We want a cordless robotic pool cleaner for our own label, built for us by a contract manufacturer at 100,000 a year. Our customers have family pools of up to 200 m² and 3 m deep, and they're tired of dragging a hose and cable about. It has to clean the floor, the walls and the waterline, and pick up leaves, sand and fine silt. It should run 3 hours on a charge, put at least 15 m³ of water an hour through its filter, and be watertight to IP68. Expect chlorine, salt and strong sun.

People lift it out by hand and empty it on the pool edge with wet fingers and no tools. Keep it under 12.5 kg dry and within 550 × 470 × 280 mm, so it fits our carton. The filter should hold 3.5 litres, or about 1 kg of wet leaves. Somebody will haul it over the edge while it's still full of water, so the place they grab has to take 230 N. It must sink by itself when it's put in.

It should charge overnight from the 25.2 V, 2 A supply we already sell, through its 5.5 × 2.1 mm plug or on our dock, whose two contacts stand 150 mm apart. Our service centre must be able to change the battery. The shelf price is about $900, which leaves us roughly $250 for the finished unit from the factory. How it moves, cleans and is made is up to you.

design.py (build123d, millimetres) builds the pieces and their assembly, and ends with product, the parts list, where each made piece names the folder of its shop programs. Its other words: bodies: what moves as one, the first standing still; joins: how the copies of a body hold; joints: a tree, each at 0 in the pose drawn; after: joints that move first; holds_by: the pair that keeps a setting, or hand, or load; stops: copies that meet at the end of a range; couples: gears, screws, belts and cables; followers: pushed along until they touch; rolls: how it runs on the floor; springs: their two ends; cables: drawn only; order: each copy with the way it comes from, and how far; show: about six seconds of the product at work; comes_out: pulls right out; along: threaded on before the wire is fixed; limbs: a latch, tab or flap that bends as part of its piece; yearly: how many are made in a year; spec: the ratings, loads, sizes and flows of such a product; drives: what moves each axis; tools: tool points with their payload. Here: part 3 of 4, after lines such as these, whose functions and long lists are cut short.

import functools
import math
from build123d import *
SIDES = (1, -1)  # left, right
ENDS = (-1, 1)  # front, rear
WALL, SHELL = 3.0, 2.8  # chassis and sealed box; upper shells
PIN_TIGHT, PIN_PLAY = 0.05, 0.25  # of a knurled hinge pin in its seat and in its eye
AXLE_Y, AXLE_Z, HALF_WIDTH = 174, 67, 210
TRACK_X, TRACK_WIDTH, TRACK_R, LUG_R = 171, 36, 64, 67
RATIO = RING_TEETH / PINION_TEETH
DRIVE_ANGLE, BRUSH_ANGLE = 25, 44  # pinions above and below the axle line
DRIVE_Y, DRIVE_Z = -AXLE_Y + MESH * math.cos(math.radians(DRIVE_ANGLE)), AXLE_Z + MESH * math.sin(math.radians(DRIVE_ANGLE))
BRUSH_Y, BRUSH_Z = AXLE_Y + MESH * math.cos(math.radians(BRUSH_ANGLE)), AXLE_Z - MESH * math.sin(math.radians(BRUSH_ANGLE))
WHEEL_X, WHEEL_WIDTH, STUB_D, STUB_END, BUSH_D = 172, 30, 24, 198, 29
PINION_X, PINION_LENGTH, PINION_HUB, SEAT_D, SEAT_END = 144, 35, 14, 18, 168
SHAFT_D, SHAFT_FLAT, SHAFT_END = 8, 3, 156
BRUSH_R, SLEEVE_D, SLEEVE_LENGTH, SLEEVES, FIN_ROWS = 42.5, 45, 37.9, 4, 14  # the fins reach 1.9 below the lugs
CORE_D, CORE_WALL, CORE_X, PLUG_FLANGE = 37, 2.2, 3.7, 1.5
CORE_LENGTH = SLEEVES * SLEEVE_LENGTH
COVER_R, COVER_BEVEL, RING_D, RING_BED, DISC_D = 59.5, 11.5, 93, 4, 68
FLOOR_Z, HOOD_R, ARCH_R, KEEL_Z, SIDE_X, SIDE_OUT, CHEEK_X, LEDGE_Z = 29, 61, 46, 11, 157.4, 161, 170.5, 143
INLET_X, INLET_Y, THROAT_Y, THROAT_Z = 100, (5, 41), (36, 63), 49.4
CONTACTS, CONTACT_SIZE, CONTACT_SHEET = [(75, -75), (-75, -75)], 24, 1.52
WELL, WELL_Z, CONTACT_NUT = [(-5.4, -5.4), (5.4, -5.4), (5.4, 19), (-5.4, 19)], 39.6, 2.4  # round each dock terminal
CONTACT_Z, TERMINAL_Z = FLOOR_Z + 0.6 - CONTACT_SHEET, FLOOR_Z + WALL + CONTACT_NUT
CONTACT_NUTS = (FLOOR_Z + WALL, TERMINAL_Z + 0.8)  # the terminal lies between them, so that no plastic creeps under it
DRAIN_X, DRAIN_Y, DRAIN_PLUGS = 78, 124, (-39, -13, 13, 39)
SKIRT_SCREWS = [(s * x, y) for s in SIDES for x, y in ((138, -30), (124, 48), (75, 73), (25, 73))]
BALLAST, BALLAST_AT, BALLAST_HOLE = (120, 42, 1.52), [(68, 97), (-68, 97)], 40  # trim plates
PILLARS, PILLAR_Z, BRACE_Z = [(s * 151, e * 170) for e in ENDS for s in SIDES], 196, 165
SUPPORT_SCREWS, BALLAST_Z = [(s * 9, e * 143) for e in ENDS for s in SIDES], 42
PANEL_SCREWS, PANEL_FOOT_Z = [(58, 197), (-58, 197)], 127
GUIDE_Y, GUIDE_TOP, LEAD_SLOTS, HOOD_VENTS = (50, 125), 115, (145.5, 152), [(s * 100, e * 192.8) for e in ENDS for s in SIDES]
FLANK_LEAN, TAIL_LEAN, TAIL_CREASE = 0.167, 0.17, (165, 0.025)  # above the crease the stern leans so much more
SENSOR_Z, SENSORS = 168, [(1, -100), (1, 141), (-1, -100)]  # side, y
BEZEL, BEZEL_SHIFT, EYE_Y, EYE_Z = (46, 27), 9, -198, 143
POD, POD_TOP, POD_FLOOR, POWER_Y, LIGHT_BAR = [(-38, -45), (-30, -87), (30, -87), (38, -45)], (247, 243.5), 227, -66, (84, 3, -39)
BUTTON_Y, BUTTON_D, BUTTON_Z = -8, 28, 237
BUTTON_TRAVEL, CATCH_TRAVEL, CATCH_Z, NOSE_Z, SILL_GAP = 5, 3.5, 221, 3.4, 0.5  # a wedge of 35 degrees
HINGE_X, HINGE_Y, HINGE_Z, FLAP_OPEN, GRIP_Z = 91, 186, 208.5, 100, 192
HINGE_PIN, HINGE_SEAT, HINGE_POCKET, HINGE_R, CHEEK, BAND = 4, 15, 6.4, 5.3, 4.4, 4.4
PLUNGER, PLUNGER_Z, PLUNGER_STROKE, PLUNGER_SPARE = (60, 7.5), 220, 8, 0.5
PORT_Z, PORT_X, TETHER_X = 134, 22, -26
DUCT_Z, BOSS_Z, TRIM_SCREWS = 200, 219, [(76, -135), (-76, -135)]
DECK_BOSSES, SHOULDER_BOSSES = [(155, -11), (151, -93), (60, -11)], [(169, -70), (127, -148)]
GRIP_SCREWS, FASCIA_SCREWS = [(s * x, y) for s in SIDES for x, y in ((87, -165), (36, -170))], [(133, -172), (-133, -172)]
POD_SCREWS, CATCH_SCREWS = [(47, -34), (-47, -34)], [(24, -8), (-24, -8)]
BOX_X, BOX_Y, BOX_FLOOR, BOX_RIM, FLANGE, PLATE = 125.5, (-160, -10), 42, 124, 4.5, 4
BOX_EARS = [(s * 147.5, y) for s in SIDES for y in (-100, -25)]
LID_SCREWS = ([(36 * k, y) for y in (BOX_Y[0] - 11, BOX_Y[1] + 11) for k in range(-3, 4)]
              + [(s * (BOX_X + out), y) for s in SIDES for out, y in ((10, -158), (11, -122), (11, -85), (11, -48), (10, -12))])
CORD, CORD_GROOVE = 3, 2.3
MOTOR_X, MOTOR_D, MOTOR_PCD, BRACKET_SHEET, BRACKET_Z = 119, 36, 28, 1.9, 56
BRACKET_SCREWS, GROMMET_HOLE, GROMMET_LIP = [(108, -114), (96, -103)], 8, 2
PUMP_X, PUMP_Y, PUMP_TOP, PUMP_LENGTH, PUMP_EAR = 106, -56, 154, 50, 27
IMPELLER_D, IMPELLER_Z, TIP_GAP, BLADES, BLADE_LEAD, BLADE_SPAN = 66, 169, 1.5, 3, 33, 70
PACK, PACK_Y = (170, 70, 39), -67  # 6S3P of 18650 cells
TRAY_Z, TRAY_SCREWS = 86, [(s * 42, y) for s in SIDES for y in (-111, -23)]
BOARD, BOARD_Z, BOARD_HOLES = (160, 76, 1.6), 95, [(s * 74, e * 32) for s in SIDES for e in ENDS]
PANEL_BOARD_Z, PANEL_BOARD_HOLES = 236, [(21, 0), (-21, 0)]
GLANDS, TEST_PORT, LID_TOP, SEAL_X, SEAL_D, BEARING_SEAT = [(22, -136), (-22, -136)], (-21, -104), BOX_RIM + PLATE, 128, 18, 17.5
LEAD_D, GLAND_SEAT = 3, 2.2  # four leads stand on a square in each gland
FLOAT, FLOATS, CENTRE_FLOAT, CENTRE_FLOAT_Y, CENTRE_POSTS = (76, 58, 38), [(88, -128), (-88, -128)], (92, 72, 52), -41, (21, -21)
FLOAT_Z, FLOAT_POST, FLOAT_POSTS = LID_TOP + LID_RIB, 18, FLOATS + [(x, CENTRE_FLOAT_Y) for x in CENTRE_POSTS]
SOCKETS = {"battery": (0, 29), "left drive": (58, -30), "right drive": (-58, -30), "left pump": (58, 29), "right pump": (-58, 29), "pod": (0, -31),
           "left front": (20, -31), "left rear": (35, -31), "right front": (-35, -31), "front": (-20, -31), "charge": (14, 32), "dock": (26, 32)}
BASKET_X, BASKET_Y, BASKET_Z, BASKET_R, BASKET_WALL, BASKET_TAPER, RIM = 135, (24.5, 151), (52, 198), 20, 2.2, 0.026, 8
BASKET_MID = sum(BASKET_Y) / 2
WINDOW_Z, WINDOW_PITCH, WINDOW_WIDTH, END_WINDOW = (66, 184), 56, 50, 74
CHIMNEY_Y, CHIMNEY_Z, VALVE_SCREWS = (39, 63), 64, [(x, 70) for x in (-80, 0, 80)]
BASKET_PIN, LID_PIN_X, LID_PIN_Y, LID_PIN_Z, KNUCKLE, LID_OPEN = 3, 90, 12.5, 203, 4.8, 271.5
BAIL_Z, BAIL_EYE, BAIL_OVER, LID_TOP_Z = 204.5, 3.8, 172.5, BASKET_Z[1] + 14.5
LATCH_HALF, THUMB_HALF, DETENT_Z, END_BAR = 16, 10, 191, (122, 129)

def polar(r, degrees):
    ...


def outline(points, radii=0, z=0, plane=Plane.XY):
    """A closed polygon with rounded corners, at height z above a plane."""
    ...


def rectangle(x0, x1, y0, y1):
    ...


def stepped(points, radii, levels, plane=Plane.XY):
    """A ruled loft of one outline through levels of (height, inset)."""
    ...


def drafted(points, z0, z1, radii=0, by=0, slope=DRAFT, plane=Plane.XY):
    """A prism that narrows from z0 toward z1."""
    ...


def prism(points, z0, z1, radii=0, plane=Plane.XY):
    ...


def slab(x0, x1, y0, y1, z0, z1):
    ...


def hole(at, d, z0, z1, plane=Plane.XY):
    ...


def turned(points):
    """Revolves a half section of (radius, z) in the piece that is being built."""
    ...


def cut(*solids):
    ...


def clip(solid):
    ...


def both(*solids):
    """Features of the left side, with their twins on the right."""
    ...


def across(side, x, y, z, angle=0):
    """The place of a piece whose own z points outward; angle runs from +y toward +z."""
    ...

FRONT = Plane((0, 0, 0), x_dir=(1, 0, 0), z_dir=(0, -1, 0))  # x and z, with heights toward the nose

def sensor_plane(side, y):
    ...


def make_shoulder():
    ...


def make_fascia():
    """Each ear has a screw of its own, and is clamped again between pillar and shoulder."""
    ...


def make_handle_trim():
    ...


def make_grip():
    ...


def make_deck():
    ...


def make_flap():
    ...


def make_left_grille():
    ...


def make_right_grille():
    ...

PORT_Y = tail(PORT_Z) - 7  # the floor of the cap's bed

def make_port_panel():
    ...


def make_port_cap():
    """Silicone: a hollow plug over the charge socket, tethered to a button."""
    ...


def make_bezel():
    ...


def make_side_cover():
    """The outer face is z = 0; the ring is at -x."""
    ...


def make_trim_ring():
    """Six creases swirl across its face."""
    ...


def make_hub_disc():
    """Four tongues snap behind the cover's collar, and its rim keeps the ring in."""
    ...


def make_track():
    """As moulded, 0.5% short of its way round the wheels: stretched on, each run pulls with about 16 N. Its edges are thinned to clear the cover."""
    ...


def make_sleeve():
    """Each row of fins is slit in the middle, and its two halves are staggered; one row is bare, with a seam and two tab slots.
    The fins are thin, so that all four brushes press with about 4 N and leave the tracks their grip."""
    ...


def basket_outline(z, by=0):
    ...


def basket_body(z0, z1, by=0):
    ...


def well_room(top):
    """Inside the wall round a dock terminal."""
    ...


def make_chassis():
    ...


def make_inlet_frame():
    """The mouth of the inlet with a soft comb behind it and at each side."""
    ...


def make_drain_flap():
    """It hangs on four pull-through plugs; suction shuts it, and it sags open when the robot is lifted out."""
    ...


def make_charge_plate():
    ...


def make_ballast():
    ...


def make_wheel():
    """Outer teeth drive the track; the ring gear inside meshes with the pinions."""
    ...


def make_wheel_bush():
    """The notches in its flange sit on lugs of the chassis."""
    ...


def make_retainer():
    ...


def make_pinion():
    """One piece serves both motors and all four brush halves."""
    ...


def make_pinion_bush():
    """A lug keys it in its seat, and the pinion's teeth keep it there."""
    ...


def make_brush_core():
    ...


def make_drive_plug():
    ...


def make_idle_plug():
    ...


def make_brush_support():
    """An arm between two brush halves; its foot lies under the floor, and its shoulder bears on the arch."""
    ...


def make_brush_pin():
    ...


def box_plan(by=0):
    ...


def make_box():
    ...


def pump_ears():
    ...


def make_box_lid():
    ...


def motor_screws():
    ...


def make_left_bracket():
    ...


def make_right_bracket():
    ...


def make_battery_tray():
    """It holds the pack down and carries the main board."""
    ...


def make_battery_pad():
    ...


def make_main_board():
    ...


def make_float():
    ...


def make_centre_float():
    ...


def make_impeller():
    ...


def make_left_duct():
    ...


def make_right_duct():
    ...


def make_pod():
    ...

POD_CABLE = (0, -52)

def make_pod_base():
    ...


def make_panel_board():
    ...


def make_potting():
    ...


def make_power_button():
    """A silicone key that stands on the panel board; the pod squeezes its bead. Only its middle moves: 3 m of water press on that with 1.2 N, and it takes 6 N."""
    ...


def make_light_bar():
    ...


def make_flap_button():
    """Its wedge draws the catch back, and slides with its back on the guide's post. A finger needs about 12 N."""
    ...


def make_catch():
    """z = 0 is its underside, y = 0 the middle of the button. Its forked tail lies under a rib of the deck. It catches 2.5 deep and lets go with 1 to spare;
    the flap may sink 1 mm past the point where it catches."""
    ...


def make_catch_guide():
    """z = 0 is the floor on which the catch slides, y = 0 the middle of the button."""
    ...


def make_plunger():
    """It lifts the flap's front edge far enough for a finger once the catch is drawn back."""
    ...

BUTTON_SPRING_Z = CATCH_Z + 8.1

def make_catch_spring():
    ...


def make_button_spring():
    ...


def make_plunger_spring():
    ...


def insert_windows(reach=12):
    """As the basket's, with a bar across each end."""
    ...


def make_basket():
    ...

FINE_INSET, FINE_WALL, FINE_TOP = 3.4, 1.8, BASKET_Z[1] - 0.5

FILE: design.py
def make_fine_filter():
    """The cage of the fleece insert. It stands inside the basket, where two detents hold it with about 9 N; a tab at each end lifts it out.
    The upper half of each end window is bare, so that the water still has a way through the mesh when the fleece is blinded."""
    low, high = BASKET_Z[0] + BASKET_WALL, FINE_TOP
    with BuildPart() as part:
        add(basket_body(low, high, FINE_INSET))
        add(basket_body(high - 2, high, BASKET_WALL + 0.2))
        wall = BASKET_X - BASKET_WALL - (BASKET_Z[1] - DETENT_Z) * BASKET_TAPER
        bump = [(wall - 2, DETENT_Z - 3.6), (wall + 0.6, DETENT_Z - 0.8), (wall + 0.6, DETENT_Z + 0.8), (wall - 2, DETENT_Z + 3.6)]
        add(both(prism(bump, -BASKET_MID - 4.6, 4.6 - BASKET_MID, 0, FRONT)))
        cut(basket_body(low - 1, high + 1, FINE_INSET + FINE_WALL), *[w for face in insert_windows() for w in face])
        add(both(drafted(rectangle(BASKET_X - FINE_INSET - FINE_WALL + 0.1, BASKET_X - FINE_INSET, BASKET_MID + 12, BASKET_MID + 36), high, high + 8, 0.5)))
    return part.part


PANELS, PANEL_HEIGHT, END_FLEECE_HEIGHT = {"long": 226, "end": 82}, 126, 65
# With 0.4 kPa across them, 0.055 m2 of fleece (1 mm, permeability 1.5e-10 m2) pass 3.3 l/s, and the 0.008 m2 of mesh that it leaves bare 2.5 l/s.
MESH_SHEET, FLEECE_SHEET = 0.5, 1


def cloth(width, thickness, height=PANEL_HEIGHT):
    with BuildPart() as part:
        with BuildSketch():
            RectangleRounded(width, height, 4)
        extrude(amount=thickness)
    return part.part


def make_long_mesh():
    return cloth(PANELS["long"], MESH_SHEET)


def make_end_mesh():
    return cloth(PANELS["end"], MESH_SHEET)


def make_long_fleece():
    return cloth(PANELS["long"], FLEECE_SHEET)


def make_end_fleece():
    return cloth(PANELS["end"], FLEECE_SHEET, END_FLEECE_HEIGHT)


def panel_place(way, by, height=PANEL_HEIGHT):
    """On the inside of the wall that faces along way."""
    z = (sum(WINDOW_Z) - PANEL_HEIGHT + height) / 2
    (x0, y0), _, (x1, y1), _ = basket_outline(z, by)
    return Plane((way[0] * x1, BASKET_MID + way[1] * (y1 - y0) / 2, z), x_dir=(-way[1], way[0], 0), z_dir=(-way[0], -way[1], BASKET_TAPER)).location


def basket_lid_body(off):
    high = BASKET_Z[1]
    return stepped(basket_outline(high), BASKET_R, [(high - off, off), (high + 3, 0.05 + off), (high + 10 - 0.6 * off, 1.5 + 0.9 * off), (LID_TOP_Z - off, 13 + 0.2 * off)])


LATCH_ROOT = BASKET_Z[1] + 6
LID_VENTS, LID_VENT = [(s * 110, BASKET_MID + e * 35) for e in ENDS for s in SIDES], 6  # wide enough for the air to bubble out


def make_basket_lid():
    high, rear = BASKET_Z[1], BASKET_Y[1]
    dent = lambda off: drafted(rectangle(-42 - off, 42 + off, rear - 22 - off, rear + 20), high + 16, LATCH_ROOT + 2 - off, 4 + off, slope=0.25)
    notch = lambda off: both(drafted(rectangle(132.4 - off, 150, BASKET_MID - 6.5 - off, BASKET_MID + 6.5 + off), high + 16, high - 3))
    knuckle = rectangle(LID_PIN_Y - 3.3, BASKET_Y[0] + 1.7, LID_PIN_Z - 3.3, LID_PIN_Z + 3.3)
    with BuildPart() as part:
        add(basket_lid_body(0))
        cut(dent(0), *notch(0), basket_lid_body(BASKET_WALL).cut(dent(BASKET_WALL), *notch(BASKET_WALL)))
        add(both(prism(knuckle, LID_PIN_X - KNUCKLE, LID_PIN_X, (3.2, 0, 0, 3.2), Plane.YZ)))
        latch = [(-1.5, 8), (3.2, 8), (3.4, -2.6), (4.5, -2.6), (4.5, -3.1), (3.3, -7.5), (2.1, -7.5), (1.95, 6), (0.2, 6), (0.05, 0), (-1.5, 0)]
        add(prism([(rear + u, high + v) for u, v in latch], -LATCH_HALF, LATCH_HALF, 0, Plane.YZ))
        add(drafted(rectangle(-LATCH_HALF + 0.5, LATCH_HALF - 0.5, rear - 3.2, rear - 1.2), LATCH_ROOT + 1, LID_TOP_Z, 0.5))  # a tab for the finger that pinches against the thumb
        cut(*both(hole((LID_PIN_Y, LID_PIN_Z), BASKET_PIN + PIN_PLAY, LID_PIN_X - KNUCKLE - 1, LID_PIN_X + 1, Plane.YZ)))
        cut(*[hole(p, LID_VENT, high + 5, LID_TOP_Z + 1) for p in LID_VENTS])
    return part.part

def make_bail():
    """It folds round the lid; the rib along its bar lets it lift a basket that is full of water."""
    high, drop = BASKET_Z[1], BAIL_Z - BASKET_Z[1]
    band = lambda by, way: stepped(basket_outline(high), BASKET_R, [(high - (way < 0), by + 0.1 * way), (BAIL_Z, by), (BAIL_Z + 6 + (way < 0), by + 0.1 * way)])
    with BuildPart() as part:
        bar = BASKET_Y[1] + 6
        add([band(-7.6, 1), prism([(-80, bar), (80, bar), (34, bar + 7), (-34, bar + 7)], BAIL_Z - 1.4, BAIL_Z + 1.4, (0, 0, 40, 40))])
        cut(band(-3.8, -1))
        clip(prism(rectangle(BASKET_MID - drop, 170, high, BAIL_Z + drop), -150, 150, (drop - 0.05, 0, 0, drop - 0.05), Plane.YZ))
        cut(hole((BASKET_MID, BAIL_Z), BAIL_EYE, -150, 150, Plane.YZ))
    return part.part


VALVE, GASKET = (208, 40, 1.5), (214, 40, 4)
VALVE_Y, VALVE_HOLE, VALVE_CLAMPED, STRIP, GASKET_Y = 56.5, 5.6, 1.2, 2.2, 50
GASKET_WINDOW, GASKET_WINDOW_Y = (2 * INLET_X - 1, CHIMNEY_Y[1] - CHIMNEY_Y[0] - 0.5), sum(CHIMNEY_Y) / 2 - GASKET_Y


def make_inlet_valve():
    with BuildPart() as part:
        with BuildSketch():
            RectangleRounded(*VALVE[:2], 3)
            with Locations([(x, y - VALVE_Y) for x, y in VALVE_SCREWS]):
                Circle(VALVE_HOLE / 2, mode=Mode.SUBTRACT)
        extrude(amount=VALVE[2])
    return part.part


def make_valve_strip():
    """It holds the valve's rear edge; the screws draw its three collars down on the basket."""
    with BuildPart() as part:
        add([prism(rectangle(-INLET_X, INLET_X, CHIMNEY_Y[1] + 0.2, CHIMNEY_Y[1] + 12), 0, STRIP, 2), *[hole(p, VALVE_HOLE - 0.2, 0, -VALVE_CLAMPED) for p in VALVE_SCREWS]])
        cut(*[hole(p, 3.2, -2, STRIP + 1) for p in VALVE_SCREWS])
    return part.part


def make_basket_gasket():
    with BuildPart() as part:
        with BuildSketch():
            RectangleRounded(*GASKET[:2], 4)
            with Locations((0, GASKET_WINDOW_Y)):
                RectangleRounded(*GASKET_WINDOW, 1.5, mode=Mode.SUBTRACT)
        extrude(amount=GASKET[2])
    return part.part


# ---------------------------------------------------------------- bought parts
def make_gearmotor():
    """A 36 mm planetary gearhead on a brushless motor with Hall sensors."""
    with BuildPart() as part:
        r = MOTOR_D / 2
        turned([(4.05, 1.8), (8, 1.8), (8, 0), (r - 0.5, 0), (r, -0.5), (r, -34), (r - 1, -34), (r - 1, -36), (r, -36), (r, -74), (r - 2, -78), (0, -78), (0, -10), (4.05, -10)])
        with PolarLocations(MOTOR_PCD / 2, 4, 45):
            Hole(1.5, 7)
    return part.part


def make_gearmotor_shaft():
    end = SHAFT_END - MOTOR_X
    with BuildPart() as part:
        turned([(0, -10), (SHAFT_D / 2, -10), (SHAFT_D / 2, end - 0.6), (SHAFT_D / 2 - 0.6, end), (2, end), (2, end - 11), (0, end - 11)])
        cut(slab(SHAFT_FLAT, 5, -5, 5, end - 12.3, end))
    return part.part


def make_pump_motor():
    """z = 0 is its front face; two ears on its rear end bell carry it."""
    with BuildPart() as part:
        r = MOTOR_D / 2
        turned([(3.05, 0), (r - 1, 0), (r, -1), (r, -PUMP_LENGTH), (0, -PUMP_LENGTH), (0, -10), (3.05, -10)])
        with BuildSketch(Plane.XY.offset(-PUMP_LENGTH)):
            SlotCenterToCenter(2 * PUMP_EAR, 10, rotation=90)
            with GridLocations(0, 2 * PUMP_EAR, 1, 2):
                Circle(1.6, mode=Mode.SUBTRACT)
        extrude(amount=2.5)
    return part.part


PUMP_SHAFT = IMPELLER_Z + 15 - PUMP_TOP


def make_pump_shaft():
    with BuildPart() as part:
        turned([(0, -10), (3, -10), (3, PUMP_SHAFT - 0.5), (2.5, PUMP_SHAFT), (1.5, PUMP_SHAFT), (1.5, PUMP_SHAFT - 9), (0, PUMP_SHAFT - 9)])
        cut(slab(2.5, 4, -4, 4, PUMP_SHAFT - 15.3, PUMP_SHAFT))
    return part.part


def ring(bore, outside, height):
    with BuildPart() as part:
        with BuildSketch():
            Circle(outside / 2)
            Circle(bore / 2, mode=Mode.SUBTRACT)
        extrude(amount=height)
    return part.part


def lip_seal(bore, outside, width):
    with BuildPart() as part:
        b, o = bore / 2, outside / 2 + 0.1
        turned([(b + 0.8, 0), (o, 0), (o, width), (o - 1, width), (o - 1, 1.2), (b + 1.6, 1.2), (b + 1.1, width - 0.6), (b - 0.15, width - 0.6), (b - 0.15, width - 1.6)])
    return part.part


def o_ring(bore, cord):
    with BuildPart() as part:
        Torus((bore + cord) / 2, cord / 2)
    return part.part


def make_box_seal():
    """An O-ring of 3 mm cord, as it lies in its groove."""
    with BuildPart() as part:
        with BuildSketch(Plane.YZ.shift_origin((0, BOX_Y[1] + 4.5, 0))):
            Circle(CORD / 2)
        sweep(path=outline(box_plan(-4.5), 12.5))
    return part.part


def make_grommet():
    top, groove = BRACKET_SHEET + GROMMET_LIP, GROMMET_HOLE / 2
    with BuildPart() as part:
        turned([(2.5, -GROMMET_LIP), (5.5, -GROMMET_LIP), (5.5, 0), (groove, 0), (groove, BRACKET_SHEET), (5.5, BRACKET_SHEET), (5.5, top), (2.5, top)])
    return part.part


GROMMET_SLEEVE, SLEEVE_FLANGE = 5.5, 0.5


def make_grommet_sleeve():
    """The screw draws it down on the boss, and its flange squeezes the grommet by a tenth."""
    with BuildPart() as part:
        turned([(1.9, 0), (2.5, 0), (2.5, GROMMET_SLEEVE), (5, GROMMET_SLEEVE), (5, GROMMET_SLEEVE + SLEEVE_FLANGE), (1.9, GROMMET_SLEEVE + SLEEVE_FLANGE)])
    return part.part


def make_battery():
    pitch = (PACK[0] - 19.5) / 8
    with BuildPart() as part:
        with BuildSketch(Plane.XZ):
            with Locations((0, PACK[2] / 2)):
                with GridLocations(pitch, PACK[2] - 19.5, 9, 2):
                    Circle(9.75)
                Rectangle(8 * pitch, PACK[2] - 3)
                Rectangle(PACK[0] - 3, PACK[2] - 19.5)
        extrude(amount=PACK[1] / 2, both=True)
    return part.part


def make_desiccant():
    with BuildPart() as part:
        Box(44, 22, 9, align=(Align.CENTER, Align.CENTER, Align.MIN))
        fillet(part.edges(), 3)
    return part.part


def make_sensor():
    """A potted ultrasonic head with an M16 x 1.5 barrel."""
    with BuildPart() as part:
        turned([(0, 2.2), (9.2, 2.2), (9.9, 1.5), (9.9, 0), (8, 0), (8, -15), (7, -16), (0, -16)])
    return part.part


def nut(thread, flats, height):
    with BuildPart() as part:
        with BuildSketch():
            RegularPolygon(flats / 2, 6, major_radius=False)
            Circle(thread / 2, mode=Mode.SUBTRACT)
        extrude(amount=height)
    return part.part


def make_gland():
    """M16 x 1.5, with a sealing insert for four leads."""
    with BuildPart() as part:
        turned([(4.8, -10), (8, -10), (8, 0), (9, 0), (9, 6), (10.4, 6), (10.4, 16), (8, 20), (4.8, 20), (4.8, 16), (0, 16), (0, 6), (4.8, 6)])
        add(nut(16, 20, 4))
        cut(*[hole((s * GLAND_SEAT, e * GLAND_SEAT), LEAD_D, 5, 17) for s in SIDES for e in ENDS])
    return part.part


def make_lead_plug():
    """A mated pair, moulded on its leads. The half that leaves the box carries the coupling nut; the slim half passes the charge socket's hole and nut."""
    with BuildPart() as part:
        turned([(1.5, -17), (2.6, -17), (3.8, -7), (4.5, -7), (4.5, 3), (3.25, 3), (3.25, 9), (2.4, 17), (1.5, 17)])
    return part.part


def make_ring_terminal():
    with BuildPart() as part:
        with BuildSketch():
            Circle(3.3)
            with Locations((0, 6)):
                Rectangle(3.6, 10)
            Circle(1.6, mode=Mode.SUBTRACT)
        extrude(amount=0.8)
        add(hole((0, 2), 4, -6, -14, FRONT))
    return part.part


@functools.cache
def pan_screw(d, length, head, high, point=0):
    """Cross-recessed; a thread-forming screw has a point."""
    tip = [(0, -length), (0.1 * d, -length), (d / 2, -length + 0.8 * d)] if point else [(0, -length), (0.38 * d, -length), (d / 2, -length + 0.12 * d)]
    with BuildPart() as part:
        turned(tip + [(d / 2, 0), (head / 2, 0), (head / 2, 0.5 * high), (0.33 * head, high), (0, high)])
        with Locations((0, 0, high)), Locations(Rot(0, 0, 0), Rot(0, 0, 90)):
            Box(0.5 * head, 0.14 * head, high, mode=Mode.SUBTRACT)
    return part.part


def tapping(d, length):
    return pan_screw(d, length, round(1.9 * d, 1), 0.83 * d, 1)


def dowel(d, length):
    with BuildPart() as part:
        Cylinder(d / 2, length, align=(Align.CENTER, Align.CENTER, Align.MIN))
        chamfer(part.edges().filter_by(GeomType.CIRCLE), 0.3)
    return part.part


def make_jack():
    with BuildPart() as part:
        turned([(2.8, 2), (5, 2), (5, 0), (4, 0), (4, -8), (3.25, -8), (3.25, -13), (0, -13), (0, 0), (1, 0), (1, -7), (2.8, -7)])
    return part.part


def make_stud():
    with BuildPart() as part:
        turned([(0, -0.6), (2, -0.6), (2.3, -0.3), (2.3, 0), (1.54, 0), (1.54, 1.4), (1.5, 1.5), (1.5, 9.6), (1.15, 10), (0, 10)])
    return part.part


def make_contact_potting():
    """It seals the stud, both nuts, the terminal and the end of its lead."""
    with BuildPart() as part:
        add(well_room(WELL_Z - 0.2))
        cut(Pos(0, 0, CONTACT_Z) * make_stud(), Pos(0, 0, TERMINAL_Z) * make_ring_terminal(), *[prism([polar(5.5 / math.sqrt(3), a) for a in range(0, 360, 60)], z, z + CONTACT_NUT) for z in CONTACT_NUTS],
            hole((0, 0), 3.3, FLOOR_Z, TERMINAL_Z + 1), hole((0, TERMINAL_Z + 2), LEAD_D, -13, -20, FRONT))
    return part.part


# ---------------------------------------------------------------- assembly
CORNERS = [(e, s) for e in ENDS for s in SIDES]  # front left, front right, rear left, rear right
WAYS = {"long": [(0, -1), (0, 1)], "end": [(1, 0), (-1, 0)]}


def meshed(angle):
    """How a pinion that lies at this angle from the axle is turned, so that its teeth sit in the ring gear."""
    return angle + (90 - angle) * RATIO


def on_drive(side, x):
    return across(side, x, DRIVE_Y, DRIVE_Z, meshed(DRIVE_ANGLE))


def on_brush(end, side, x):
    return across(side, x, end * BRUSH_Y, BRUSH_Z, 180 + meshed(-BRUSH_ANGLE if end > 0 else 180 + BRUSH_ANGLE))


def on_axle(end, side, x):
    return across(side, x, end * AXLE_Y, AXLE_Z)


def on_pinions(x):
    return [on_drive(s, x) for s in SIDES] + [on_brush(e, s, x) for e, s in CORNERS]


def on_seats():
    return [across(s, SEAT_END, y, z) for y, z in ((DRIVE_Y, DRIVE_Z), (-BRUSH_Y, BRUSH_Z), (BRUSH_Y, BRUSH_Z)) for s in SIDES]


def on_pumps(z):
    return [Pos(s * PUMP_X, PUMP_Y, z) for s in SIDES]


def from_above(places, z):
    return [Pos(x, y, z) for x, y in places]


def from_below(places, z):
    return [Pos(x, y, z) * Rot(180, 0, 0) for x, y in places]


def twins(places):
    return [(s * x, y) for s in SIDES for x, y in places]


def on_sensors(side_out, front_out):
    return [sensor_plane(*s).offset(side_out).location for s in SENSORS] + [Pos(0, EYE_Y - front_out, EYE_Z) * Rot(90, 0, 0)]


def on_port(depth):
    return Plane((PORT_X, PORT_Y - depth, PORT_Z), x_dir=(-1, 0, 0), z_dir=(0, 1, 0)).location


BALLAST_SCREWS = [(x + s * BALLAST_HOLE, y) for x, y in BALLAST_AT for s in SIDES]
SPRING_Y, SPRING_Z = BUTTON_Y - 9, CATCH_Z + 4
# where the eight leads from the box part, five to the upper body, one to the charge socket and two to the dock plates: middle and direction
LEAD_PLUGS = [*[((s * 78, -167, 156), (s, 0, 0)) for s in SIDES], ((LEAD_SLOTS[1], 88, GUIDE_TOP - 5), (0, 1, 0)), ((13, -116, 186), (1, 0, 0)), ((9, -151, 177), (1, 0, 0)),
              ((70, 165, PORT_Z), (-1, 0, 0)), *[((s * 48, 13, 96), (0, 0, -1)) for s in SIDES]]

if __name__ == "__main__":
    wheel, wheel_bush, retainer, pinion, pinion_bush, track = make_wheel(), make_wheel_bush(), make_retainer(), make_pinion(), make_pinion_bush(), make_track()
    sleeve, core, drive_plug, idle_plug, support, brush_pin = make_sleeve(), make_brush_core(), make_drive_plug(), make_idle_plug(), make_brush_support(), make_brush_pin()
    cover, trim_ring, hub_disc, bezel, sensor, impeller = make_side_cover(), make_trim_ring(), make_hub_disc(), make_bezel(), make_sensor(), make_impeller()
    assembly = Compound(children=[
        Pos() * make_chassis(),  # Chassis-1
        Pos() * make_inlet_frame(),  # Inlet frame-1
        *[p * tapping(3.5, 9.5) for p in from_below(SKIRT_SCREWS, FLOOR_Z - 2.5)],  # Inlet screw
        *[Pos(s * DRAIN_X, DRAIN_Y, FLOOR_Z) * make_drain_flap() for s in SIDES],  # Drain flap
        *[p * make_charge_plate() for p in from_above(CONTACTS, CONTACT_Z)],  # Charge plate
        *[p * make_stud() for p in from_above(CONTACTS, CONTACT_Z)],  # Contact stud
        *[p * make_ring_terminal() for p in from_above(CONTACTS, TERMINAL_Z)],  # Ring terminal
        *[p * nut(3, 5.5, CONTACT_NUT) for z in CONTACT_NUTS for p in from_above(CONTACTS, z)],  # Contact nut
        *[p * make_contact_potting() for p in from_above(CONTACTS, 0)],  # Contact potting
        *[p * make_ballast() for p in from_above(BALLAST_AT, BALLAST_Z)],  # Ballast
        *[p * tapping(3.5, 9.5) for p in from_above(BALLAST_SCREWS, BALLAST_Z + BALLAST[2])],  # Ballast screw
        Pos() * make_port_panel(),  # Port panel-1
        *[p * tapping(3.5, 9.5) for p in from_above(PANEL_SCREWS, PANEL_FOOT_Z + 2.5)],  # Panel screw
        on_port(6) * make_jack(),  # Charge socket-1
        on_port(12.5) * nut(8, 13, 4),  # Socket nut-1
        on_port(0) * make_port_cap(),  # Port cap-1
        # sealed box
        Pos() * make_box(),  # Box-1
        *[p * tapping(3.5, 16) for p in from_above(BOX_EARS, BOX_RIM - 1.5)],  # Box screw
        *[on_drive(s, SEAL_X) * ring(16, BEARING_SEAT, 5) for s in SIDES],  # Tolerance ring
        *[on_drive(s, SEAL_X) * ring(11, 16, 5) for s in SIDES],  # Bearing outer ring
        *[on_drive(s, SEAL_X) * ring(8, 10.6, 5) for s in SIDES],  # Bearing inner ring
        *[on_drive(s, SEAL_X + 5 * k) * lip_seal(SHAFT_D, SEAL_D, 5) for k in (1, 2) for s in SIDES],  # Drive seal
        *[across(s, MOTOR_X, DRIVE_Y, DRIVE_Z) * make_gearmotor() for s in SIDES],  # Gearmotor
        *[on_drive(s, MOTOR_X) * make_gearmotor_shaft() for s in SIDES],  # Gearmotor shaft
        Pos() * make_left_bracket(),  # Left motor bracket-1
        Pos() * make_right_bracket(),  # Right motor bracket-1
        *[across(s, MOTOR_X + BRACKET_SHEET, *p) * pan_screw(3, 6, 5.6, 2.4) for s in SIDES for p in motor_screws()],  # Motor screw
        *[p * make_grommet() for p in from_above(twins(BRACKET_SCREWS), BRACKET_Z)],  # Grommet
        *[p * make_grommet_sleeve() for p in from_above(twins(BRACKET_SCREWS), BRACKET_Z - GROMMET_LIP)],  # Grommet sleeve
        *[p * tapping(3.5, 13) for p in from_above(twins(BRACKET_SCREWS), BRACKET_Z - GROMMET_LIP + GROMMET_SLEEVE + SLEEVE_FLANGE)],  # Bracket screw
        Pos(0, -131, BOX_FLOOR + WALL) * make_desiccant(),  # Desiccant-1
        Pos(0, PACK_Y, BOX_FLOOR + WALL) * make_battery(),  # Battery-1
        Pos(0, PACK_Y, BOX_FLOOR + WALL + PACK[2]) * make_battery_pad(),  # Battery pad-1
        Pos(0, PACK_Y, TRAY_Z) * make_battery_tray(),  # Battery tray-1
        *[p * tapping(3.5, 13) for p in from_above(TRAY_SCREWS, TRAY_Z + 2.5)],  # Tray screw
        Pos(0, PACK_Y, BOARD_Z) * make_main_board(),  # Main board-1
        *[Pos(0, PACK_Y) * p * tapping(2.9, 9.5) for p in from_above(BOARD_HOLES, BOARD_Z + BOARD[2])],  # Board screw
        Pos(0, 0, BOX_RIM - CORD_GROOVE + CORD / 2) * make_box_seal(),  # Box seal-1
        Pos() * make_box_lid(),  # Box lid-1
        *[p * tapping(3.5, 16) for p in from_above(LID_SCREWS, LID_TOP)],  # Lid screw
        *[p * make_gland() for p in from_above(GLANDS, LID_TOP)],  # Gland
        *[p * nut(16, 22, 5) for p in from_above(GLANDS, BOX_RIM - 5)],  # Gland nut
        Pos(*TEST_PORT, LID_TOP + 0.7) * o_ring(4, 1),  # Test port seal-1
        Pos(*TEST_PORT, LID_TOP + 1) * tapping(4.2, 9.5),  # Test port screw-1
        *[p * make_float() for p in from_above(FLOATS, FLOAT_Z)],  # Float
        Pos(0, CENTRE_FLOAT_Y, FLOAT_Z) * make_centre_float(),  # Centre float-1
        *[p * ring(3.7, 15, 1) for p in from_above(FLOAT_POSTS, FLOAT_Z + FLOAT_POST)],  # Float washer
        *[p * tapping(3.5, 13) for p in from_above(FLOAT_POSTS, FLOAT_Z + FLOAT_POST + 1)],  # Float screw
        *[Plane(at, z_dir=way).location * make_lead_plug() for at, way in LEAD_PLUGS],  # Lead plug
        # pumps
        *[p * make_pump_motor() for p in on_pumps(PUMP_TOP)],  # Pump motor
        *[p * make_pump_shaft() for p in on_pumps(PUMP_TOP)],  # Pump shaft
        *[p * tapping(2.9, 13) for p in from_below(pump_ears(), PUMP_TOP - PUMP_LENGTH)],  # Pump screw
        *[p * lip_seal(6, 12, 4) for k in (0, 1) for p in on_pumps(PUMP_TOP + WALL + 4 * k)],  # Pump seal
        *[p * impeller for p in on_pumps(IMPELLER_Z)],  # Impeller
        *[p * pan_screw(3, 8, 5.6, 2.4) for p in on_pumps(IMPELLER_Z + 17.5)],  # Impeller screw
        # upper body
        Pos() * make_shoulder(),  # Shoulder-1
        *[p * tapping(4.2, 16) for p in from_below(PILLARS[:2], PILLAR_Z - 3)],  # Nose screw
        *[p * tapping(4.2, 13) for p in from_below(PILLARS[2:], PILLAR_Z - 3)],  # Stern screw
        Pos() * make_fascia(),  # Fascia-1
        *[p * tapping(3.5, 13) for p in from_below(FASCIA_SCREWS, PILLAR_Z)],  # Fascia screw
        Pos() * make_handle_trim(),  # Handle trim-1
        Pos() * make_grip(),  # Grip-1
        *[p * tapping(3.5, 13) for p in from_below(GRIP_SCREWS, 211.5)],  # Grip screw
        *[sensor_plane(*s).offset(-1.2).location * bezel for s in SENSORS],  # Bezel
        *[p * sensor for p in on_sensors(0.2, 0)],  # Sensor
        *[p * nut(16, 22, 5) for p in on_sensors(-7.9, -7.5)],  # Sensor nut
        Pos() * make_deck(),  # Deck-1
        Pos() * make_left_grille(),  # Left grille-1
        Pos() * make_right_grille(),  # Right grille-1
        *[p * make_plunger() for p in from_above(twins([PLUNGER]), PLUNGER_Z)],  # Plunger
        *[p * make_plunger_spring() for p in from_above(twins([PLUNGER]), DUCT_Z)],  # Plunger spring
        Pos() * make_left_duct(),  # Left duct-1
        Pos() * make_right_duct(),  # Right duct-1
        *[p * tapping(3.5, 13) for p in from_below(twins(SHOULDER_BOSSES), DUCT_Z - 3)],  # Duct screw
        *[p * tapping(3.5, 32) for p in from_below(twins(DECK_BOSSES), DUCT_Z - 3)],  # Grille screw
        *[p * tapping(3.5, 13) for p in from_below(TRIM_SCREWS, BOSS_Z - 2.5)],  # Trim screw
        Pos() * make_pod(),  # Pod-1
        Pos() * make_pod_base(),  # Pod base-1
        Pos(*POD_CABLE, POD_FLOOR - 7) * make_potting(),  # Potting-1
        Pos(0, POWER_Y, PANEL_BOARD_Z) * make_panel_board(),  # Panel board-1
        *[Pos(0, POWER_Y) * p * tapping(2.2, 6.5) for p in from_above(PANEL_BOARD_HOLES, PANEL_BOARD_Z + 1.2)],  # Panel board screw
        Pos(0, POWER_Y, PANEL_BOARD_Z + 1.2) * make_power_button(),  # Power button-1
        Pos() * make_light_bar(),  # Light bar-1
        *[p * tapping(2.9, 9.5) for p in from_below(POD_SCREWS, POD_FLOOR)],  # Pod screw
        Pos(0, BUTTON_Y, BUTTON_Z) * make_flap_button(),  # Flap button-1
        Pos(0, BUTTON_Y, BUTTON_SPRING_Z) * make_button_spring(),  # Button spring-1
        Pos(0, BUTTON_Y, CATCH_Z) * make_catch(),  # Catch-1
        Pos(0, BUTTON_Y, CATCH_Z) * make_catch_guide(),  # Catch guide-1
        Pos(0, SPRING_Y, SPRING_Z) * Rot(90, 0, 0) * make_catch_spring(),  # Catch spring-1
        *[p * tapping(2.9, 9.5) for p in from_below(CATCH_SCREWS, CATCH_Z - 2.5)],  # Catch screw
        Pos() * make_flap(),  # Flap-1
        *[across(s, HINGE_X - 16, HINGE_Y, HINGE_Z) * dowel(HINGE_PIN, 28) for s in SIDES],  # Flap pin
        # brushes
        *[Pos(0, e * BRUSH_Y, BRUSH_Z) * Rot(0, 0, 90 - 90 * e) * support for e in ENDS],  # Brush support
        *[across(1, 0, e * BRUSH_Y, BRUSH_Z) * brush_pin for e in ENDS],  # Brush pin
        *[p * tapping(3.5, 9.5) for p in from_below(SUPPORT_SCREWS, FLOOR_Z - 2.5)],  # Support screw
        *[on_brush(e, s, CORE_X) * core for e, s in CORNERS],  # Brush core
        *[on_brush(e, s, CORE_X + (k + 0.5) * SLEEVE_LENGTH) * sleeve for e, s in CORNERS for k in range(SLEEVES)],  # Brush sleeve
        *[on_brush(e, s, CORE_X) * Rot(180, 0, 0) * idle_plug for e, s in CORNERS],  # Idle plug
        *[on_brush(e, s, CORE_X + CORE_LENGTH) * drive_plug for e, s in CORNERS],  # Drive plug
        # running gear
        *[p * pinion_bush for p in on_seats()],  # Pinion bush
        *[p * pinion for p in on_pinions(PINION_X)],  # Pinion
        *[p * pan_screw(4, 10, 8, 3.1) for p in on_pinions(SHAFT_END + 2.5)[:2]],  # Pinion screw
        *[p * tapping(3.5, 13) for p in on_pinions(SHAFT_END + 2.5)[2:]],  # Brush screw
        *[on_axle(e, s, SIDE_OUT) * wheel_bush for e, s in CORNERS],  # Wheel bush
        *[on_axle(e, s, WHEEL_X) * wheel for e, s in CORNERS],  # Wheel
        *[on_axle(e, s, STUB_END) * retainer for e, s in CORNERS],  # Retainer
        *[on_axle(e, s, STUB_END + 2.5) * tapping(4.2, 16) for e, s in CORNERS],  # Wheel screw
        *[across(s, TRACK_X + TRACK_WIDTH / 2, 0, AXLE_Z) * track for s in SIDES],  # Track
        *[across(s, HALF_WIDTH, 0, AXLE_Z) * cover for s in SIDES],  # Side cover
        *[on_axle(-1, s, HALF_WIDTH - RING_BED) * trim_ring for s in SIDES],  # Trim ring
        *[on_axle(-1, s, HALF_WIDTH - RING_BED) * hub_disc for s in SIDES],  # Hub disc
        # basket
        Pos() * make_basket(),  # Basket-1
        *[panel_place(w, BASKET_WALL) * make_long_mesh() for w in WAYS["long"]],  # Long mesh
        *[panel_place(w, BASKET_WALL) * make_end_mesh() for w in WAYS["end"]],  # End mesh
        Pos(0, VALVE_Y, CHIMNEY_Z) * make_inlet_valve(),  # Inlet valve-1
        Pos(0, 0, CHIMNEY_Z + VALVE_CLAMPED) * make_valve_strip(),  # Valve strip-1
        *[p * tapping(2.9, 9.5) for p in from_above(VALVE_SCREWS, CHIMNEY_Z + VALVE_CLAMPED + STRIP)],  # Valve screw
        Pos(0, GASKET_Y, THROAT_Z) * make_basket_gasket(),  # Basket gasket-1
        Pos() * make_fine_filter(),  # Fine filter-1
        *[panel_place(w, FINE_INSET + FINE_WALL) * make_long_fleece() for w in WAYS["long"]],  # Long fleece
        *[panel_place(w, FINE_INSET + FINE_WALL, END_FLEECE_HEIGHT) * make_end_fleece() for w in WAYS["end"]],  # End fleece
        Pos() * make_basket_lid(),  # Basket lid-1
        *[across(s, LID_PIN_X - 5, LID_PIN_Y, LID_PIN_Z) * dowel(BASKET_PIN, 10) for s in SIDES],  # Lid pin
        Pos() * make_bail(),  # Bail-1
        *[across(s, 133.2, BASKET_MID, BAIL_Z) * dowel(BASKET_PIN, 10) for s in SIDES],  # Bail pin
    ])


# ---------------------------------------------------------------- product
def made(name, material, finish, **more):
    return {name: {"folder": name.lower().replace(" ", "_"), "material": material, "finish": finish, **more}}


def steel(standard, *names):
    return {name: {"bought": standard, "material": "stainless steel 316", "finish": "stainless steel"} for name in names}


def unit(name, sold_as, material, finish, grams, *threads):
    return {name: {"bought": sold_as, "material": material, "finish": finish, "grams": grams, **({"threads": list(threads)} if threads else {})}}


def thread(male, d, pitch, z0, z1, at=(0, 0)):
    return {"male": male, "d": d, "pitch": pitch, "from": [*at, z0], "to": [*at, z1]}


def copies(name, first, last=None):
    return [f"{name}-{k}" for k in (range(first, last + 1) if last else range(1, first + 1))]


def put(what, way=None, travel=30, **more):
    return {"put": [what] if isinstance(what, str) else what, **({"from": list(way), "travel": travel} if way else {}), **more}


def from_sides(name, count, travel=40, first=1):
    """Odd copies come from the left, even ones from the right."""
    return [put(copies(name, first, first + count - 1)[k::2], (s, 0, 0), travel) for k, s in enumerate(SIDES)]


def hinge(name, at, axis=(1, 0, 0), on="frame", **more):
    return {"name": name, "type": "hinge", "on": on, "moves": name, "at": list(at), "axis": list(axis), **more}


def cable(d, finish, *points):
    ways = [(Vector(points[min(k + 1, len(points) - 1)]) - Vector(p)).normalized() + (Vector(p) - Vector(points[max(k - 1, 0)])).normalized() if 0 < k < len(points) - 1
            else Vector(points[min(k + 1, len(points) - 1)]) - Vector(points[max(k - 1, 0)]) for k, p in enumerate(points)]
    return {"d": d, "finish": finish, "through": [["frame", list(p), [round(v, 2) for v in w.normalized()]] for p, w in zip(points, ways)]}


def socket(name, above=8):
    return (SOCKETS[name][0], SOCKETS[name][1] + PACK_Y, BOARD_Z + BOARD[2] + above)


def lead(name, side, seat, *runs):
    """From its socket round a service loop that hangs between the drive motors, through one of a gland's four seats, and on along runs of points given for the left side;
    an inline plug joins one run to the next."""
    x, y = side * (GLANDS[0][0] + GLAND_SEAT * seat[0]), GLANDS[0][1] + GLAND_SEAT * seat[1]
    sx, sy, sz = socket(name)
    r, over = 13.5 - GLAND_SEAT * seat[1], 113 + GLAND_SEAT * seat[1]  # the loops of two seats nest
    board = [(sx, sy, sz), ((3 * sx + x) / 4, sy - 11, over - 4), *([((sx + x) / 2, PACK_Y, over), (x, -106, over + 1)] if sy > PACK_Y else [])]
    bight = [(r + 1, over - 92), *[polar(r, -a) for a in (0, 60, 120, 180)], (-r, 10)]
    loop = [(x, GLANDS[0][1] + u, 76 + v) for u, v in bight]
    inside = [*board, *loop, *[(x, y, z) for z in (BOX_RIM - 14, BOX_RIM - 6, LID_TOP + 4, LID_TOP + 16, LID_TOP + 21)]]
    return [cable(LEAD_D, "black rubber", *([] if k else inside), *[(side * u, v, w) for u, v, w in run]) for k, run in enumerate(runs)]


def in_slots(x, *more):
    """Along the left wall, through the slots in both basket guides."""
    return [(x, y, GUIDE_TOP - 5) for y in sorted((GUIDE_Y[0] - 12, *GUIDE_Y, GUIDE_Y[1] + 4, *more))]


UP, DOWN, FORE, AFT = (0, 0, 1), (0, 0, -1), (0, -1, 0), (0, 1, 0)
NAMES, WHEELS = ("left", "right"), ("left drive wheel", "right drive wheel", "left rear wheel", "right rear wheel")
BRUSHES = ("left front brush", "right front brush", "left rear brush", "right rear brush")
GRAPHITE, GLOSS, SLATE, AQUA, IVORY = "#3a3944 plastic", "#24232c paint", "#7f8299 paint", "#19e0dc plastic", "#e8e6dc plastic"
GEARMOTOR = "brushless gear motor 24 V 15 W, 36 mm, 27:1, 110 rpm, 0.9 N m, Hall sensors, stainless shaft"
PUMP_MOTOR = "brushless motor 24 V 22 W, 36 mm, 3000 rpm, 0.07 N m, two ball bearings, stainless shaft"
ACETAL = "acetal (POM)"


def brush_half(k):
    side = CORNERS[k][1]
    return {"group": BRUSHES[k], "steps": [put(f"Brush core-{k + 1}"), put(f"Idle plug-{k + 1}", (-side, 0, 0)),
                                           *[put(name, (side, 0, 0), 160) for name in copies("Brush sleeve", SLEEVES * k + 1, SLEEVES * (k + 1))], put(f"Drive plug-{k + 1}", (side, 0, 0))]}


def roller(k):
    return [{"group": f"roller {k + 1}", "steps": [put(f"Brush support-{k + 1}"), put(f"Brush pin-{k + 1}", (1, 0, 0)),
                                                    *[step for j, s in enumerate(SIDES) for step in (brush_half(2 * k + j), put("@" + BRUSHES[2 * k + j], (s, 0, 0)))]]},
            put(f"@roller {k + 1}", DOWN, 90)]

def drive_unit(k):
    s, name = SIDES[k], NAMES[k]
    return [{"group": f"{name} drive", "steps": [put([f"Gearmotor-{k + 1}", f"Gearmotor shaft-{k + 1}"]), put(f"{name.title()} motor bracket-1", (s, 0, 0), 45),
                                                  put(copies("Motor screw", 4 * k + 1, 4 * k + 4), (s, 0, 0), 12), put(copies("Grommet", 2 * k + 1, 2 * k + 2), DOWN, 10)]},
            put(f"@{name} drive", path=[[-s * 33, 0, 0], [0, 0, 80]])]


def cover_unit(k):
    way = (SIDES[k], 0, 0)
    return [{"group": f"{NAMES[k]} cover", "steps": [put(f"{name}-{k + 1}", way if j else None, 15) for j, name in enumerate(("Side cover", "Trim ring", "Hub disc"))]},
            put(f"@{NAMES[k]} cover", way, 65)]


def side_sensor(k):
    out = (SENSORS[k][0], 0, FLANK_LEAN)
    return [put(f"Bezel-{k + 1}", out, 10), put(f"Sensor-{k + 1}", out, 22), put(f"Sensor nut-{k + 1}", [-v for v in out], 15)]


def panels(name, size):
    return [put(f"{name}-{k + 1}", path=[[-6 * x, -6 * y, 0], [0, 0, 150]]) for k, (x, y) in enumerate(WAYS[size])]


product = {
    "name": "Cordless tracked pool cleaner",
    "yearly": 100000,
    "pieces": {
        **made("Chassis", "ABS", GRAPHITE), **made("Shoulder", "ABS", SLATE), **made("Fascia", "ABS", GRAPHITE), **made("Handle trim", "ABS", "#15151a paint"),
        **made("Grip", "ABS", GRAPHITE), **made("Deck", "ABS", GLOSS), **made("Flap", "ABS", GLOSS), **made("Left grille", "ABS", "#565868 paint"), **made("Right grille", "ABS", "#565868 paint"),
        **made("Left duct", "ABS", GRAPHITE), **made("Right duct", "ABS", GRAPHITE), **made("Bezel", "ABS", GRAPHITE), **made("Port panel", "ABS", GRAPHITE),
        **made("Port cap", "silicone", "#2c2c33 rubber"), **made("Pod", "PC", "#2b2b35 translucent plastic"), **made("Pod base", "PC", GRAPHITE), **made("Panel board", "FR4", "green"),
        **made("Power button", "silicone", "#d8d4d6 rubber"), **made("Light bar", "PC", "#e6e6ee translucent plastic"), **made("Flap button", "ABS", GLOSS), **made("Catch", ACETAL, IVORY),
        **made("Catch guide", "ABS", GRAPHITE), **made("Catch spring", "stainless steel 316", "stainless steel"), **made("Button spring", "stainless steel 316", "stainless steel"),
        **made("Plunger", ACETAL, GRAPHITE), **made("Plunger spring", "stainless steel 316", "stainless steel"),
        **made("Side cover", "ABS", GRAPHITE), **made("Trim ring", "PC", AQUA), **made("Hub disc", "ABS", "#2b2a33 plastic"),
        **made("Track", "TPU", "#42414d rubber"),  # 92 Shore A
        **made("Wheel", ACETAL, GRAPHITE), **made("Wheel bush", "HDPE", IVORY), **made("Retainer", ACETAL, GRAPHITE), **made("Pinion", ACETAL, IVORY), **made("Pinion bush", "HDPE", IVORY),
        **made("Brush sleeve", "TPE", "#1b1a20 rubber"),  # 70 Shore A: the fins bend on the floor
        **made("Brush core", "PVC", GRAPHITE), **made("Drive plug", ACETAL, GRAPHITE), **made("Idle plug", ACETAL, GRAPHITE),
        **made("Brush support", "PBT-GF30", GRAPHITE), **made("Brush pin", "stainless steel 316", "stainless steel"),
        **made("Inlet frame", "TPU", "#1b1a20 rubber"), **made("Drain flap", "silicone", "#34333c rubber"), **made("Charge plate", "stainless steel 316", "stainless steel"),
        **made("Ballast", "stainless steel 316", "stainless steel"),
        **made("Float", "foam", "white foam"), **made("Centre float", "foam", "white foam"),
        **made("Box", "PC-ABS V0", "#55565e plastic"), **made("Box lid", "PC-ABS V0", "#55565e plastic"), **made("Battery tray", "PC-ABS V0", GRAPHITE), **made("Battery pad", "foam", "black foam"),
        **made("Left motor bracket", "galvanised steel DX51D", "zinc steel"), **made("Right motor bracket", "galvanised steel DX51D", "zinc steel"),
        **made("Main board", "FR4", "green"), **made("Impeller", "PA6-GF30", "black plastic"),
        **made("Basket", "PP", GRAPHITE), **made("Basket lid", "PP", GRAPHITE), **made("Bail", "PBT-GF30", "#3cc8cc plastic"), **made("Fine filter", "PP", GRAPHITE),
        **made("Long mesh", "fabric", "light grey fabric"), **made("End mesh", "fabric", "light grey fabric"), **made("Long fleece", "felt", "white felt"), **made("End fleece", "felt", "white felt"),
        **made("Inlet valve", "silicone", "#b8b8b8 rubber"), **made("Valve strip", "PP", GRAPHITE), **made("Basket gasket", "foam", "black foam"),
        **unit("Gearmotor", GEARMOTOR, "steel", "steel", 432, *[thread(False, 3, 0.5, 0, -6, polar(MOTOR_PCD / 2, a)) for a in range(45, 360, 90)]),
        **unit("Gearmotor shaft", GEARMOTOR, "stainless steel 316", "stainless steel", 18, thread(False, 4, 0.7, SHAFT_END - MOTOR_X, SHAFT_END - MOTOR_X - 10)),
        **unit("Pump motor", PUMP_MOTOR, "steel", "black paint", 252), **unit("Pump shaft", PUMP_MOTOR, "stainless steel 316", "stainless steel", 8, thread(False, 3, 0.5, PUMP_SHAFT, PUMP_SHAFT - 8)),
        **unit("Battery", "lithium-ion battery pack 21.6 V 9 Ah, 6S3P, with protection board and thermistor", "PVC", "blue plastic", 1150),
        **unit("Sensor", "potted ultrasonic distance sensor 5 V, IP68, M16", "ABS", "#202026 plastic", 22, thread(True, 16, 1.5, 0, -15)),
        **unit("Sensor nut", "nylon lock nut M16 x 1.5", "PA6", "black plastic", 1.3, thread(False, 16, 1.5, 0, 5)),
        **unit("Gland", "cable gland M16 x 1.5, IP68, with O-ring and four-hole insert", "PA6", "black plastic", 9, thread(True, 16, 1.5, 0, -10)),
        **unit("Gland nut", "nylon lock nut M16 x 1.5", "PA6", "black plastic", 1.3, thread(False, 16, 1.5, 0, 5)),
        **unit("Drive seal", "radial lip seal 8 x 18 x 5 NBR", "rubber NBR", "black rubber", 1), **unit("Pump seal", "radial lip seal 6 x 12 x 4 NBR", "rubber NBR", "black rubber", 0.5),
        **unit("Box seal", "O-ring 255 x 3 EPDM", "rubber EPDM", "black rubber", 7), **unit("Desiccant", "silica gel sachet 8 g, self-adhesive", "card", "white", 8),
        **unit("Ring terminal", "crimp ring terminal M3, tinned, with adhesive heat-shrink sleeve", "copper", "tin", 0.6), **unit("Float washer", "fender washer 3.7 x 15 x 1", "stainless steel 316", "stainless steel", 1.3),
        **unit("Charge socket", "sealed DC socket 5.5 x 2.1, IP68, M8 x 1, with O-ring and moulded lead", "PA6", "black plastic", 4, thread(True, 8, 1, 0, -8)),
        **unit("Lead plug", "keyed inline plug 6.5 mm and socket 9 mm, IP68, 3 A, moulded on 3 mm leads", "PVC", "black plastic", 5),
        **unit("Potting", "two-part epoxy potting resin", "resin", "black plastic", 0.2), **unit("Contact potting", "two-part polyurethane potting resin", "resin", "black plastic", 2),
        **unit("Grommet", "rubber grommet 5 x 8 x 11 for 2 mm sheet", "rubber EPDM", "black rubber", 0.4), **unit("Grommet sleeve", "flanged sleeve 3.8 x 5 x 6", "stainless steel 304", "stainless steel", 0.6),
        **unit("Contact stud", "clinch stud M3 x 10 with ribbed neck and 4.6 mm head", "stainless steel 316", "stainless steel", 0.6, thread(True, 3, 0.5, 2, 10)),
        **unit("Tolerance ring", "tolerance ring 16 x 17.5 x 5", "stainless steel 304", "stainless steel", 0.5),
        "Test port seal": {"bought": "ORING 4x1", "material": "rubber EPDM"},
        "Bearing outer ring": {"bought": "BEARING 688"}, "Bearing inner ring": {"bought": "BEARING 688"},
        **steel("TAPPING 2.2x6.5", "Panel board screw"), **steel("TAPPING 2.9x9.5", "Board screw", "Pod screw", "Catch screw", "Valve screw"), **steel("TAPPING 2.9x13", "Pump screw"),
        **steel("TAPPING 3.5x9.5", "Ballast screw", "Inlet screw", "Panel screw", "Support screw"),
        **steel("TAPPING 3.5x13", "Bracket screw", "Tray screw", "Float screw", "Grip screw", "Fascia screw", "Duct screw", "Trim screw", "Brush screw"),
        **steel("TAPPING 3.5x16", "Box screw", "Lid screw"), **steel("TAPPING 3.5x32", "Grille screw"),
        **steel("TAPPING 4.2x9.5", "Test port screw"), **steel("TAPPING 4.2x13", "Stern screw"), **steel("TAPPING 4.2x16", "Nose screw", "Wheel screw"),
        **steel("ISO7045 M3x6 with locking patch", "Motor screw"), **steel("ISO7045 M3x8 with locking patch", "Impeller screw"), **steel("ISO7045 M4x10 with locking patch", "Pinion screw"),
        **steel("ISO4032 M3", "Contact nut"), **steel("ISO4035 M8x1", "Socket nut"),
        **steel("hinge pin 4 x 28, one end knurled", "Flap pin"), **steel("hinge pin 3 x 10, one end knurled", "Lid pin", "Bail pin"),
    },
    "bodies": {
        "frame": ["Chassis-1"],
        **{name: [f"Wheel-{k + 1}"] for k, name in enumerate(WHEELS)},
        **{f"{name} pinion": [f"{piece}-{k + 1}" for piece in ("Pinion", "Pinion screw", "Gearmotor shaft", "Bearing inner ring")] for k, name in enumerate(NAMES)},
        **{name: [*[f"{piece}-{k + 1}" for piece in ("Brush core", "Idle plug", "Drive plug", "Brush screw")], f"Pinion-{k + 3}", *copies("Brush sleeve", SLEEVES * k + 1, SLEEVES * (k + 1))]
           for k, name in enumerate(BRUSHES)},
        **{f"{name} impeller": [f"{piece}-{k + 1}" for piece in ("Impeller", "Impeller screw", "Pump shaft")] for k, name in enumerate(NAMES)},
        "button": ["Flap button-1"], "catch": ["Catch-1"], "flap": ["Flap-1", *copies("Flap pin", 2)], **{f"{name} plunger": [f"Plunger-{k + 1}"] for k, name in enumerate(NAMES)},
        "basket": ["Basket-1", "Inlet valve-1", "Valve strip-1", "Fine filter-1", *copies("Valve screw", 3),
                   *[c for name in ("Long mesh", "End mesh", "Long fleece", "End fleece", "Lid pin", "Bail pin") for c in copies(name, 2)]],
        "basket lid": ["Basket lid-1"], "bail": ["Bail-1"],
    },
    "joins": [
        *[[c, "Chassis-1", "snap"] for c in copies("Side cover", 2) + copies("Drain flap", 2)],
        *[[f"{a}-{k}", f"{b}-{k}", how] for k in (1, 2) for a, b, how in (("Hub disc", "Side cover", "snap"), ("Contact stud", "Charge plate", "press"), ("Brush pin", "Brush support", "press"),
                                                                           ("Bearing outer ring", "Tolerance ring", "press"))],
        *[[f"Bearing inner ring-{k}", f"Gearmotor shaft-{k}", "press"] for k in (1, 2)],  # a push fit that holds nothing along the shaft
        *[[f"{plug}-{k}", f"Brush core-{k}", "press"] for k in range(1, 5) for plug in ("Idle plug", "Drive plug")],
        *[[c, "Box-1", "press"] for c in copies("Drive seal", 4) + copies("Tolerance ring", 2)], *[[c, "Box lid-1", "press"] for c in copies("Pump seal", 4)],
        ["Desiccant-1", "Box-1", "glue"], ["Port cap-1", "Port panel-1", "snap"], ["Fine filter-1", "Basket-1", "snap"], ["Pod base-1", "Pod-1", "weld"], ["Basket gasket-1", "Chassis-1", "glue"], ["Battery pad-1", "Battery tray-1", "glue"],
        ["Potting-1", "Pod base-1", "glue"], *[[c, "Chassis-1", "glue"] for c in copies("Contact potting", 2)],
        *[[c, f"{NAMES[k // 2].title()} motor bracket-1", "snap"] for k, c in enumerate(copies("Grommet", 4))],
        *[[c, "Flap-1", "press"] for c in copies("Flap pin", 2)], *[[c, "Basket-1", "press"] for c in copies("Lid pin", 2) + copies("Bail pin", 2)],
        *[[c, "Basket-1", "weld"] for c in copies("Long mesh", 2) + copies("End mesh", 2)], *[[c, "Fine filter-1", "weld"] for c in copies("Long fleece", 2) + copies("End fleece", 2)],
    ],
    "joints": [
        *[hinge(name, (s * (WHEEL_X + 8), e * AXLE_Y, AXLE_Z)) for name, (e, s) in zip(WHEELS, CORNERS)],
        *[hinge(f"{name} pinion", (s * SEAL_X, DRIVE_Y, DRIVE_Z)) for name, s in zip(NAMES, SIDES)],
        *[hinge(name, (s * (SEAT_END - 4), e * BRUSH_Y, BRUSH_Z)) for name, (e, s) in zip(BRUSHES, CORNERS)],
        *[hinge(f"{name} impeller", (s * PUMP_X, PUMP_Y, PUMP_TOP), UP) for name, s in zip(NAMES, SIDES)],
        {"name": "button", "type": "slide", "on": "frame", "moves": "button", "at": [0, BUTTON_Y, 240], "axis": DOWN, "range": [0, BUTTON_TRAVEL]},
        {"name": "catch", "type": "slide", "on": "frame", "moves": "catch", "at": [0, BUTTON_Y, SPRING_Z], "axis": FORE, "range": [0, CATCH_TRAVEL]},
        *[{"name": f"{name} plunger", "type": "slide", "on": "frame", "moves": f"{name} plunger", "at": [s * PLUNGER[0], PLUNGER[1], PLUNGER_Z], "axis": UP, "range": [-PLUNGER_SPARE, PLUNGER_STROKE]}
          for name, s in zip(NAMES, SIDES)],
        hinge("flap", (0, HINGE_Y, HINGE_Z), (-1, 0, 0), range=[0, FLAP_OPEN], after={"button": BUTTON_TRAVEL}, holds_by=["Catch-1", "Flap-1"]),
        {"name": "basket", "type": "slide", "on": "frame", "moves": "basket", "at": [0, BASKET_MID, 80], "axis": UP, "range": [0, 200], "comes_out": True, "holds_by": "hand",
         "after": {"button": BUTTON_TRAVEL, "flap": FLAP_OPEN}},
        hinge("bail", (0, BASKET_MID, BAIL_Z), on="basket", range=[0, BAIL_OVER], after={"button": BUTTON_TRAVEL, "flap": FLAP_OPEN}, slack=True),
        hinge("basket lid", (0, LID_PIN_Y, LID_PIN_Z), on="basket", range=[0, LID_OPEN], after={"button": BUTTON_TRAVEL, "flap": FLAP_OPEN, "basket": 200, "latch": 8}, holds_by="hand"),
    ],
    "rolls": {"along": list(FORE), "wheels": [[name, f"Wheel-{k + 1}"] for k, name in enumerate(WHEELS[:2])], "driven_by": WHEELS[0]},
    "limbs": [{"name": "latch", "of": "Basket lid-1", "box": [[-LATCH_HALF - 0.2, BASKET_Y[1] + 1, BASKET_Z[1] - 10], [LATCH_HALF + 0.2, BASKET_Y[1] + 5, LATCH_ROOT]], "at": [0, BASKET_Y[1] + 2.5, LATCH_ROOT],
               "axis": [-1, 0, 0], "range": [0, 8]}],
    "stops": [
        {"joint": "button", "at": 0, "between": ["Flap button-1", "Deck-1"]}, {"joint": "button", "at": BUTTON_TRAVEL, "between": ["Flap button-1", "Catch guide-1"]},
        *[{"joint": "catch", "at": at, "between": ["Catch-1", "Catch guide-1"]} for at in (0, CATCH_TRAVEL)],
        *[{"joint": "flap", "at": at, "between": ["Flap-1", "Shoulder-1"]} for at in (0, FLAP_OPEN)], {"joint": "basket", "at": 0, "between": ["Basket-1", "Chassis-1"]},
        *[{"joint": "bail", "at": at, "between": ["Bail-1", on]} for at, on in ((0, "Basket-1"), (BAIL_OVER, "Basket lid-1"))],
        *[{"joint": "basket lid", "at": at, "between": ["Basket lid-1", "Basket-1"]} for at in (0, LID_OPEN)],
        *[{"joint": f"{name} plunger", "at": at, "between": [f"Plunger-{k + 1}", f"{name.title()} {piece}-1"]} for k, name in enumerate(NAMES) for at, piece in ((-PLUNGER_SPARE, "duct"), (PLUNGER_STROKE, "grille"))],
    ],
    "followers": [{"joint": "catch", "between": ["Catch-1", "Flap button-1"], "toward": -1}, *[{"joint": f"{name} plunger", "between": [f"Plunger-{k + 1}", "Flap-1"], "toward": 1} for k, name in enumerate(NAMES)]],
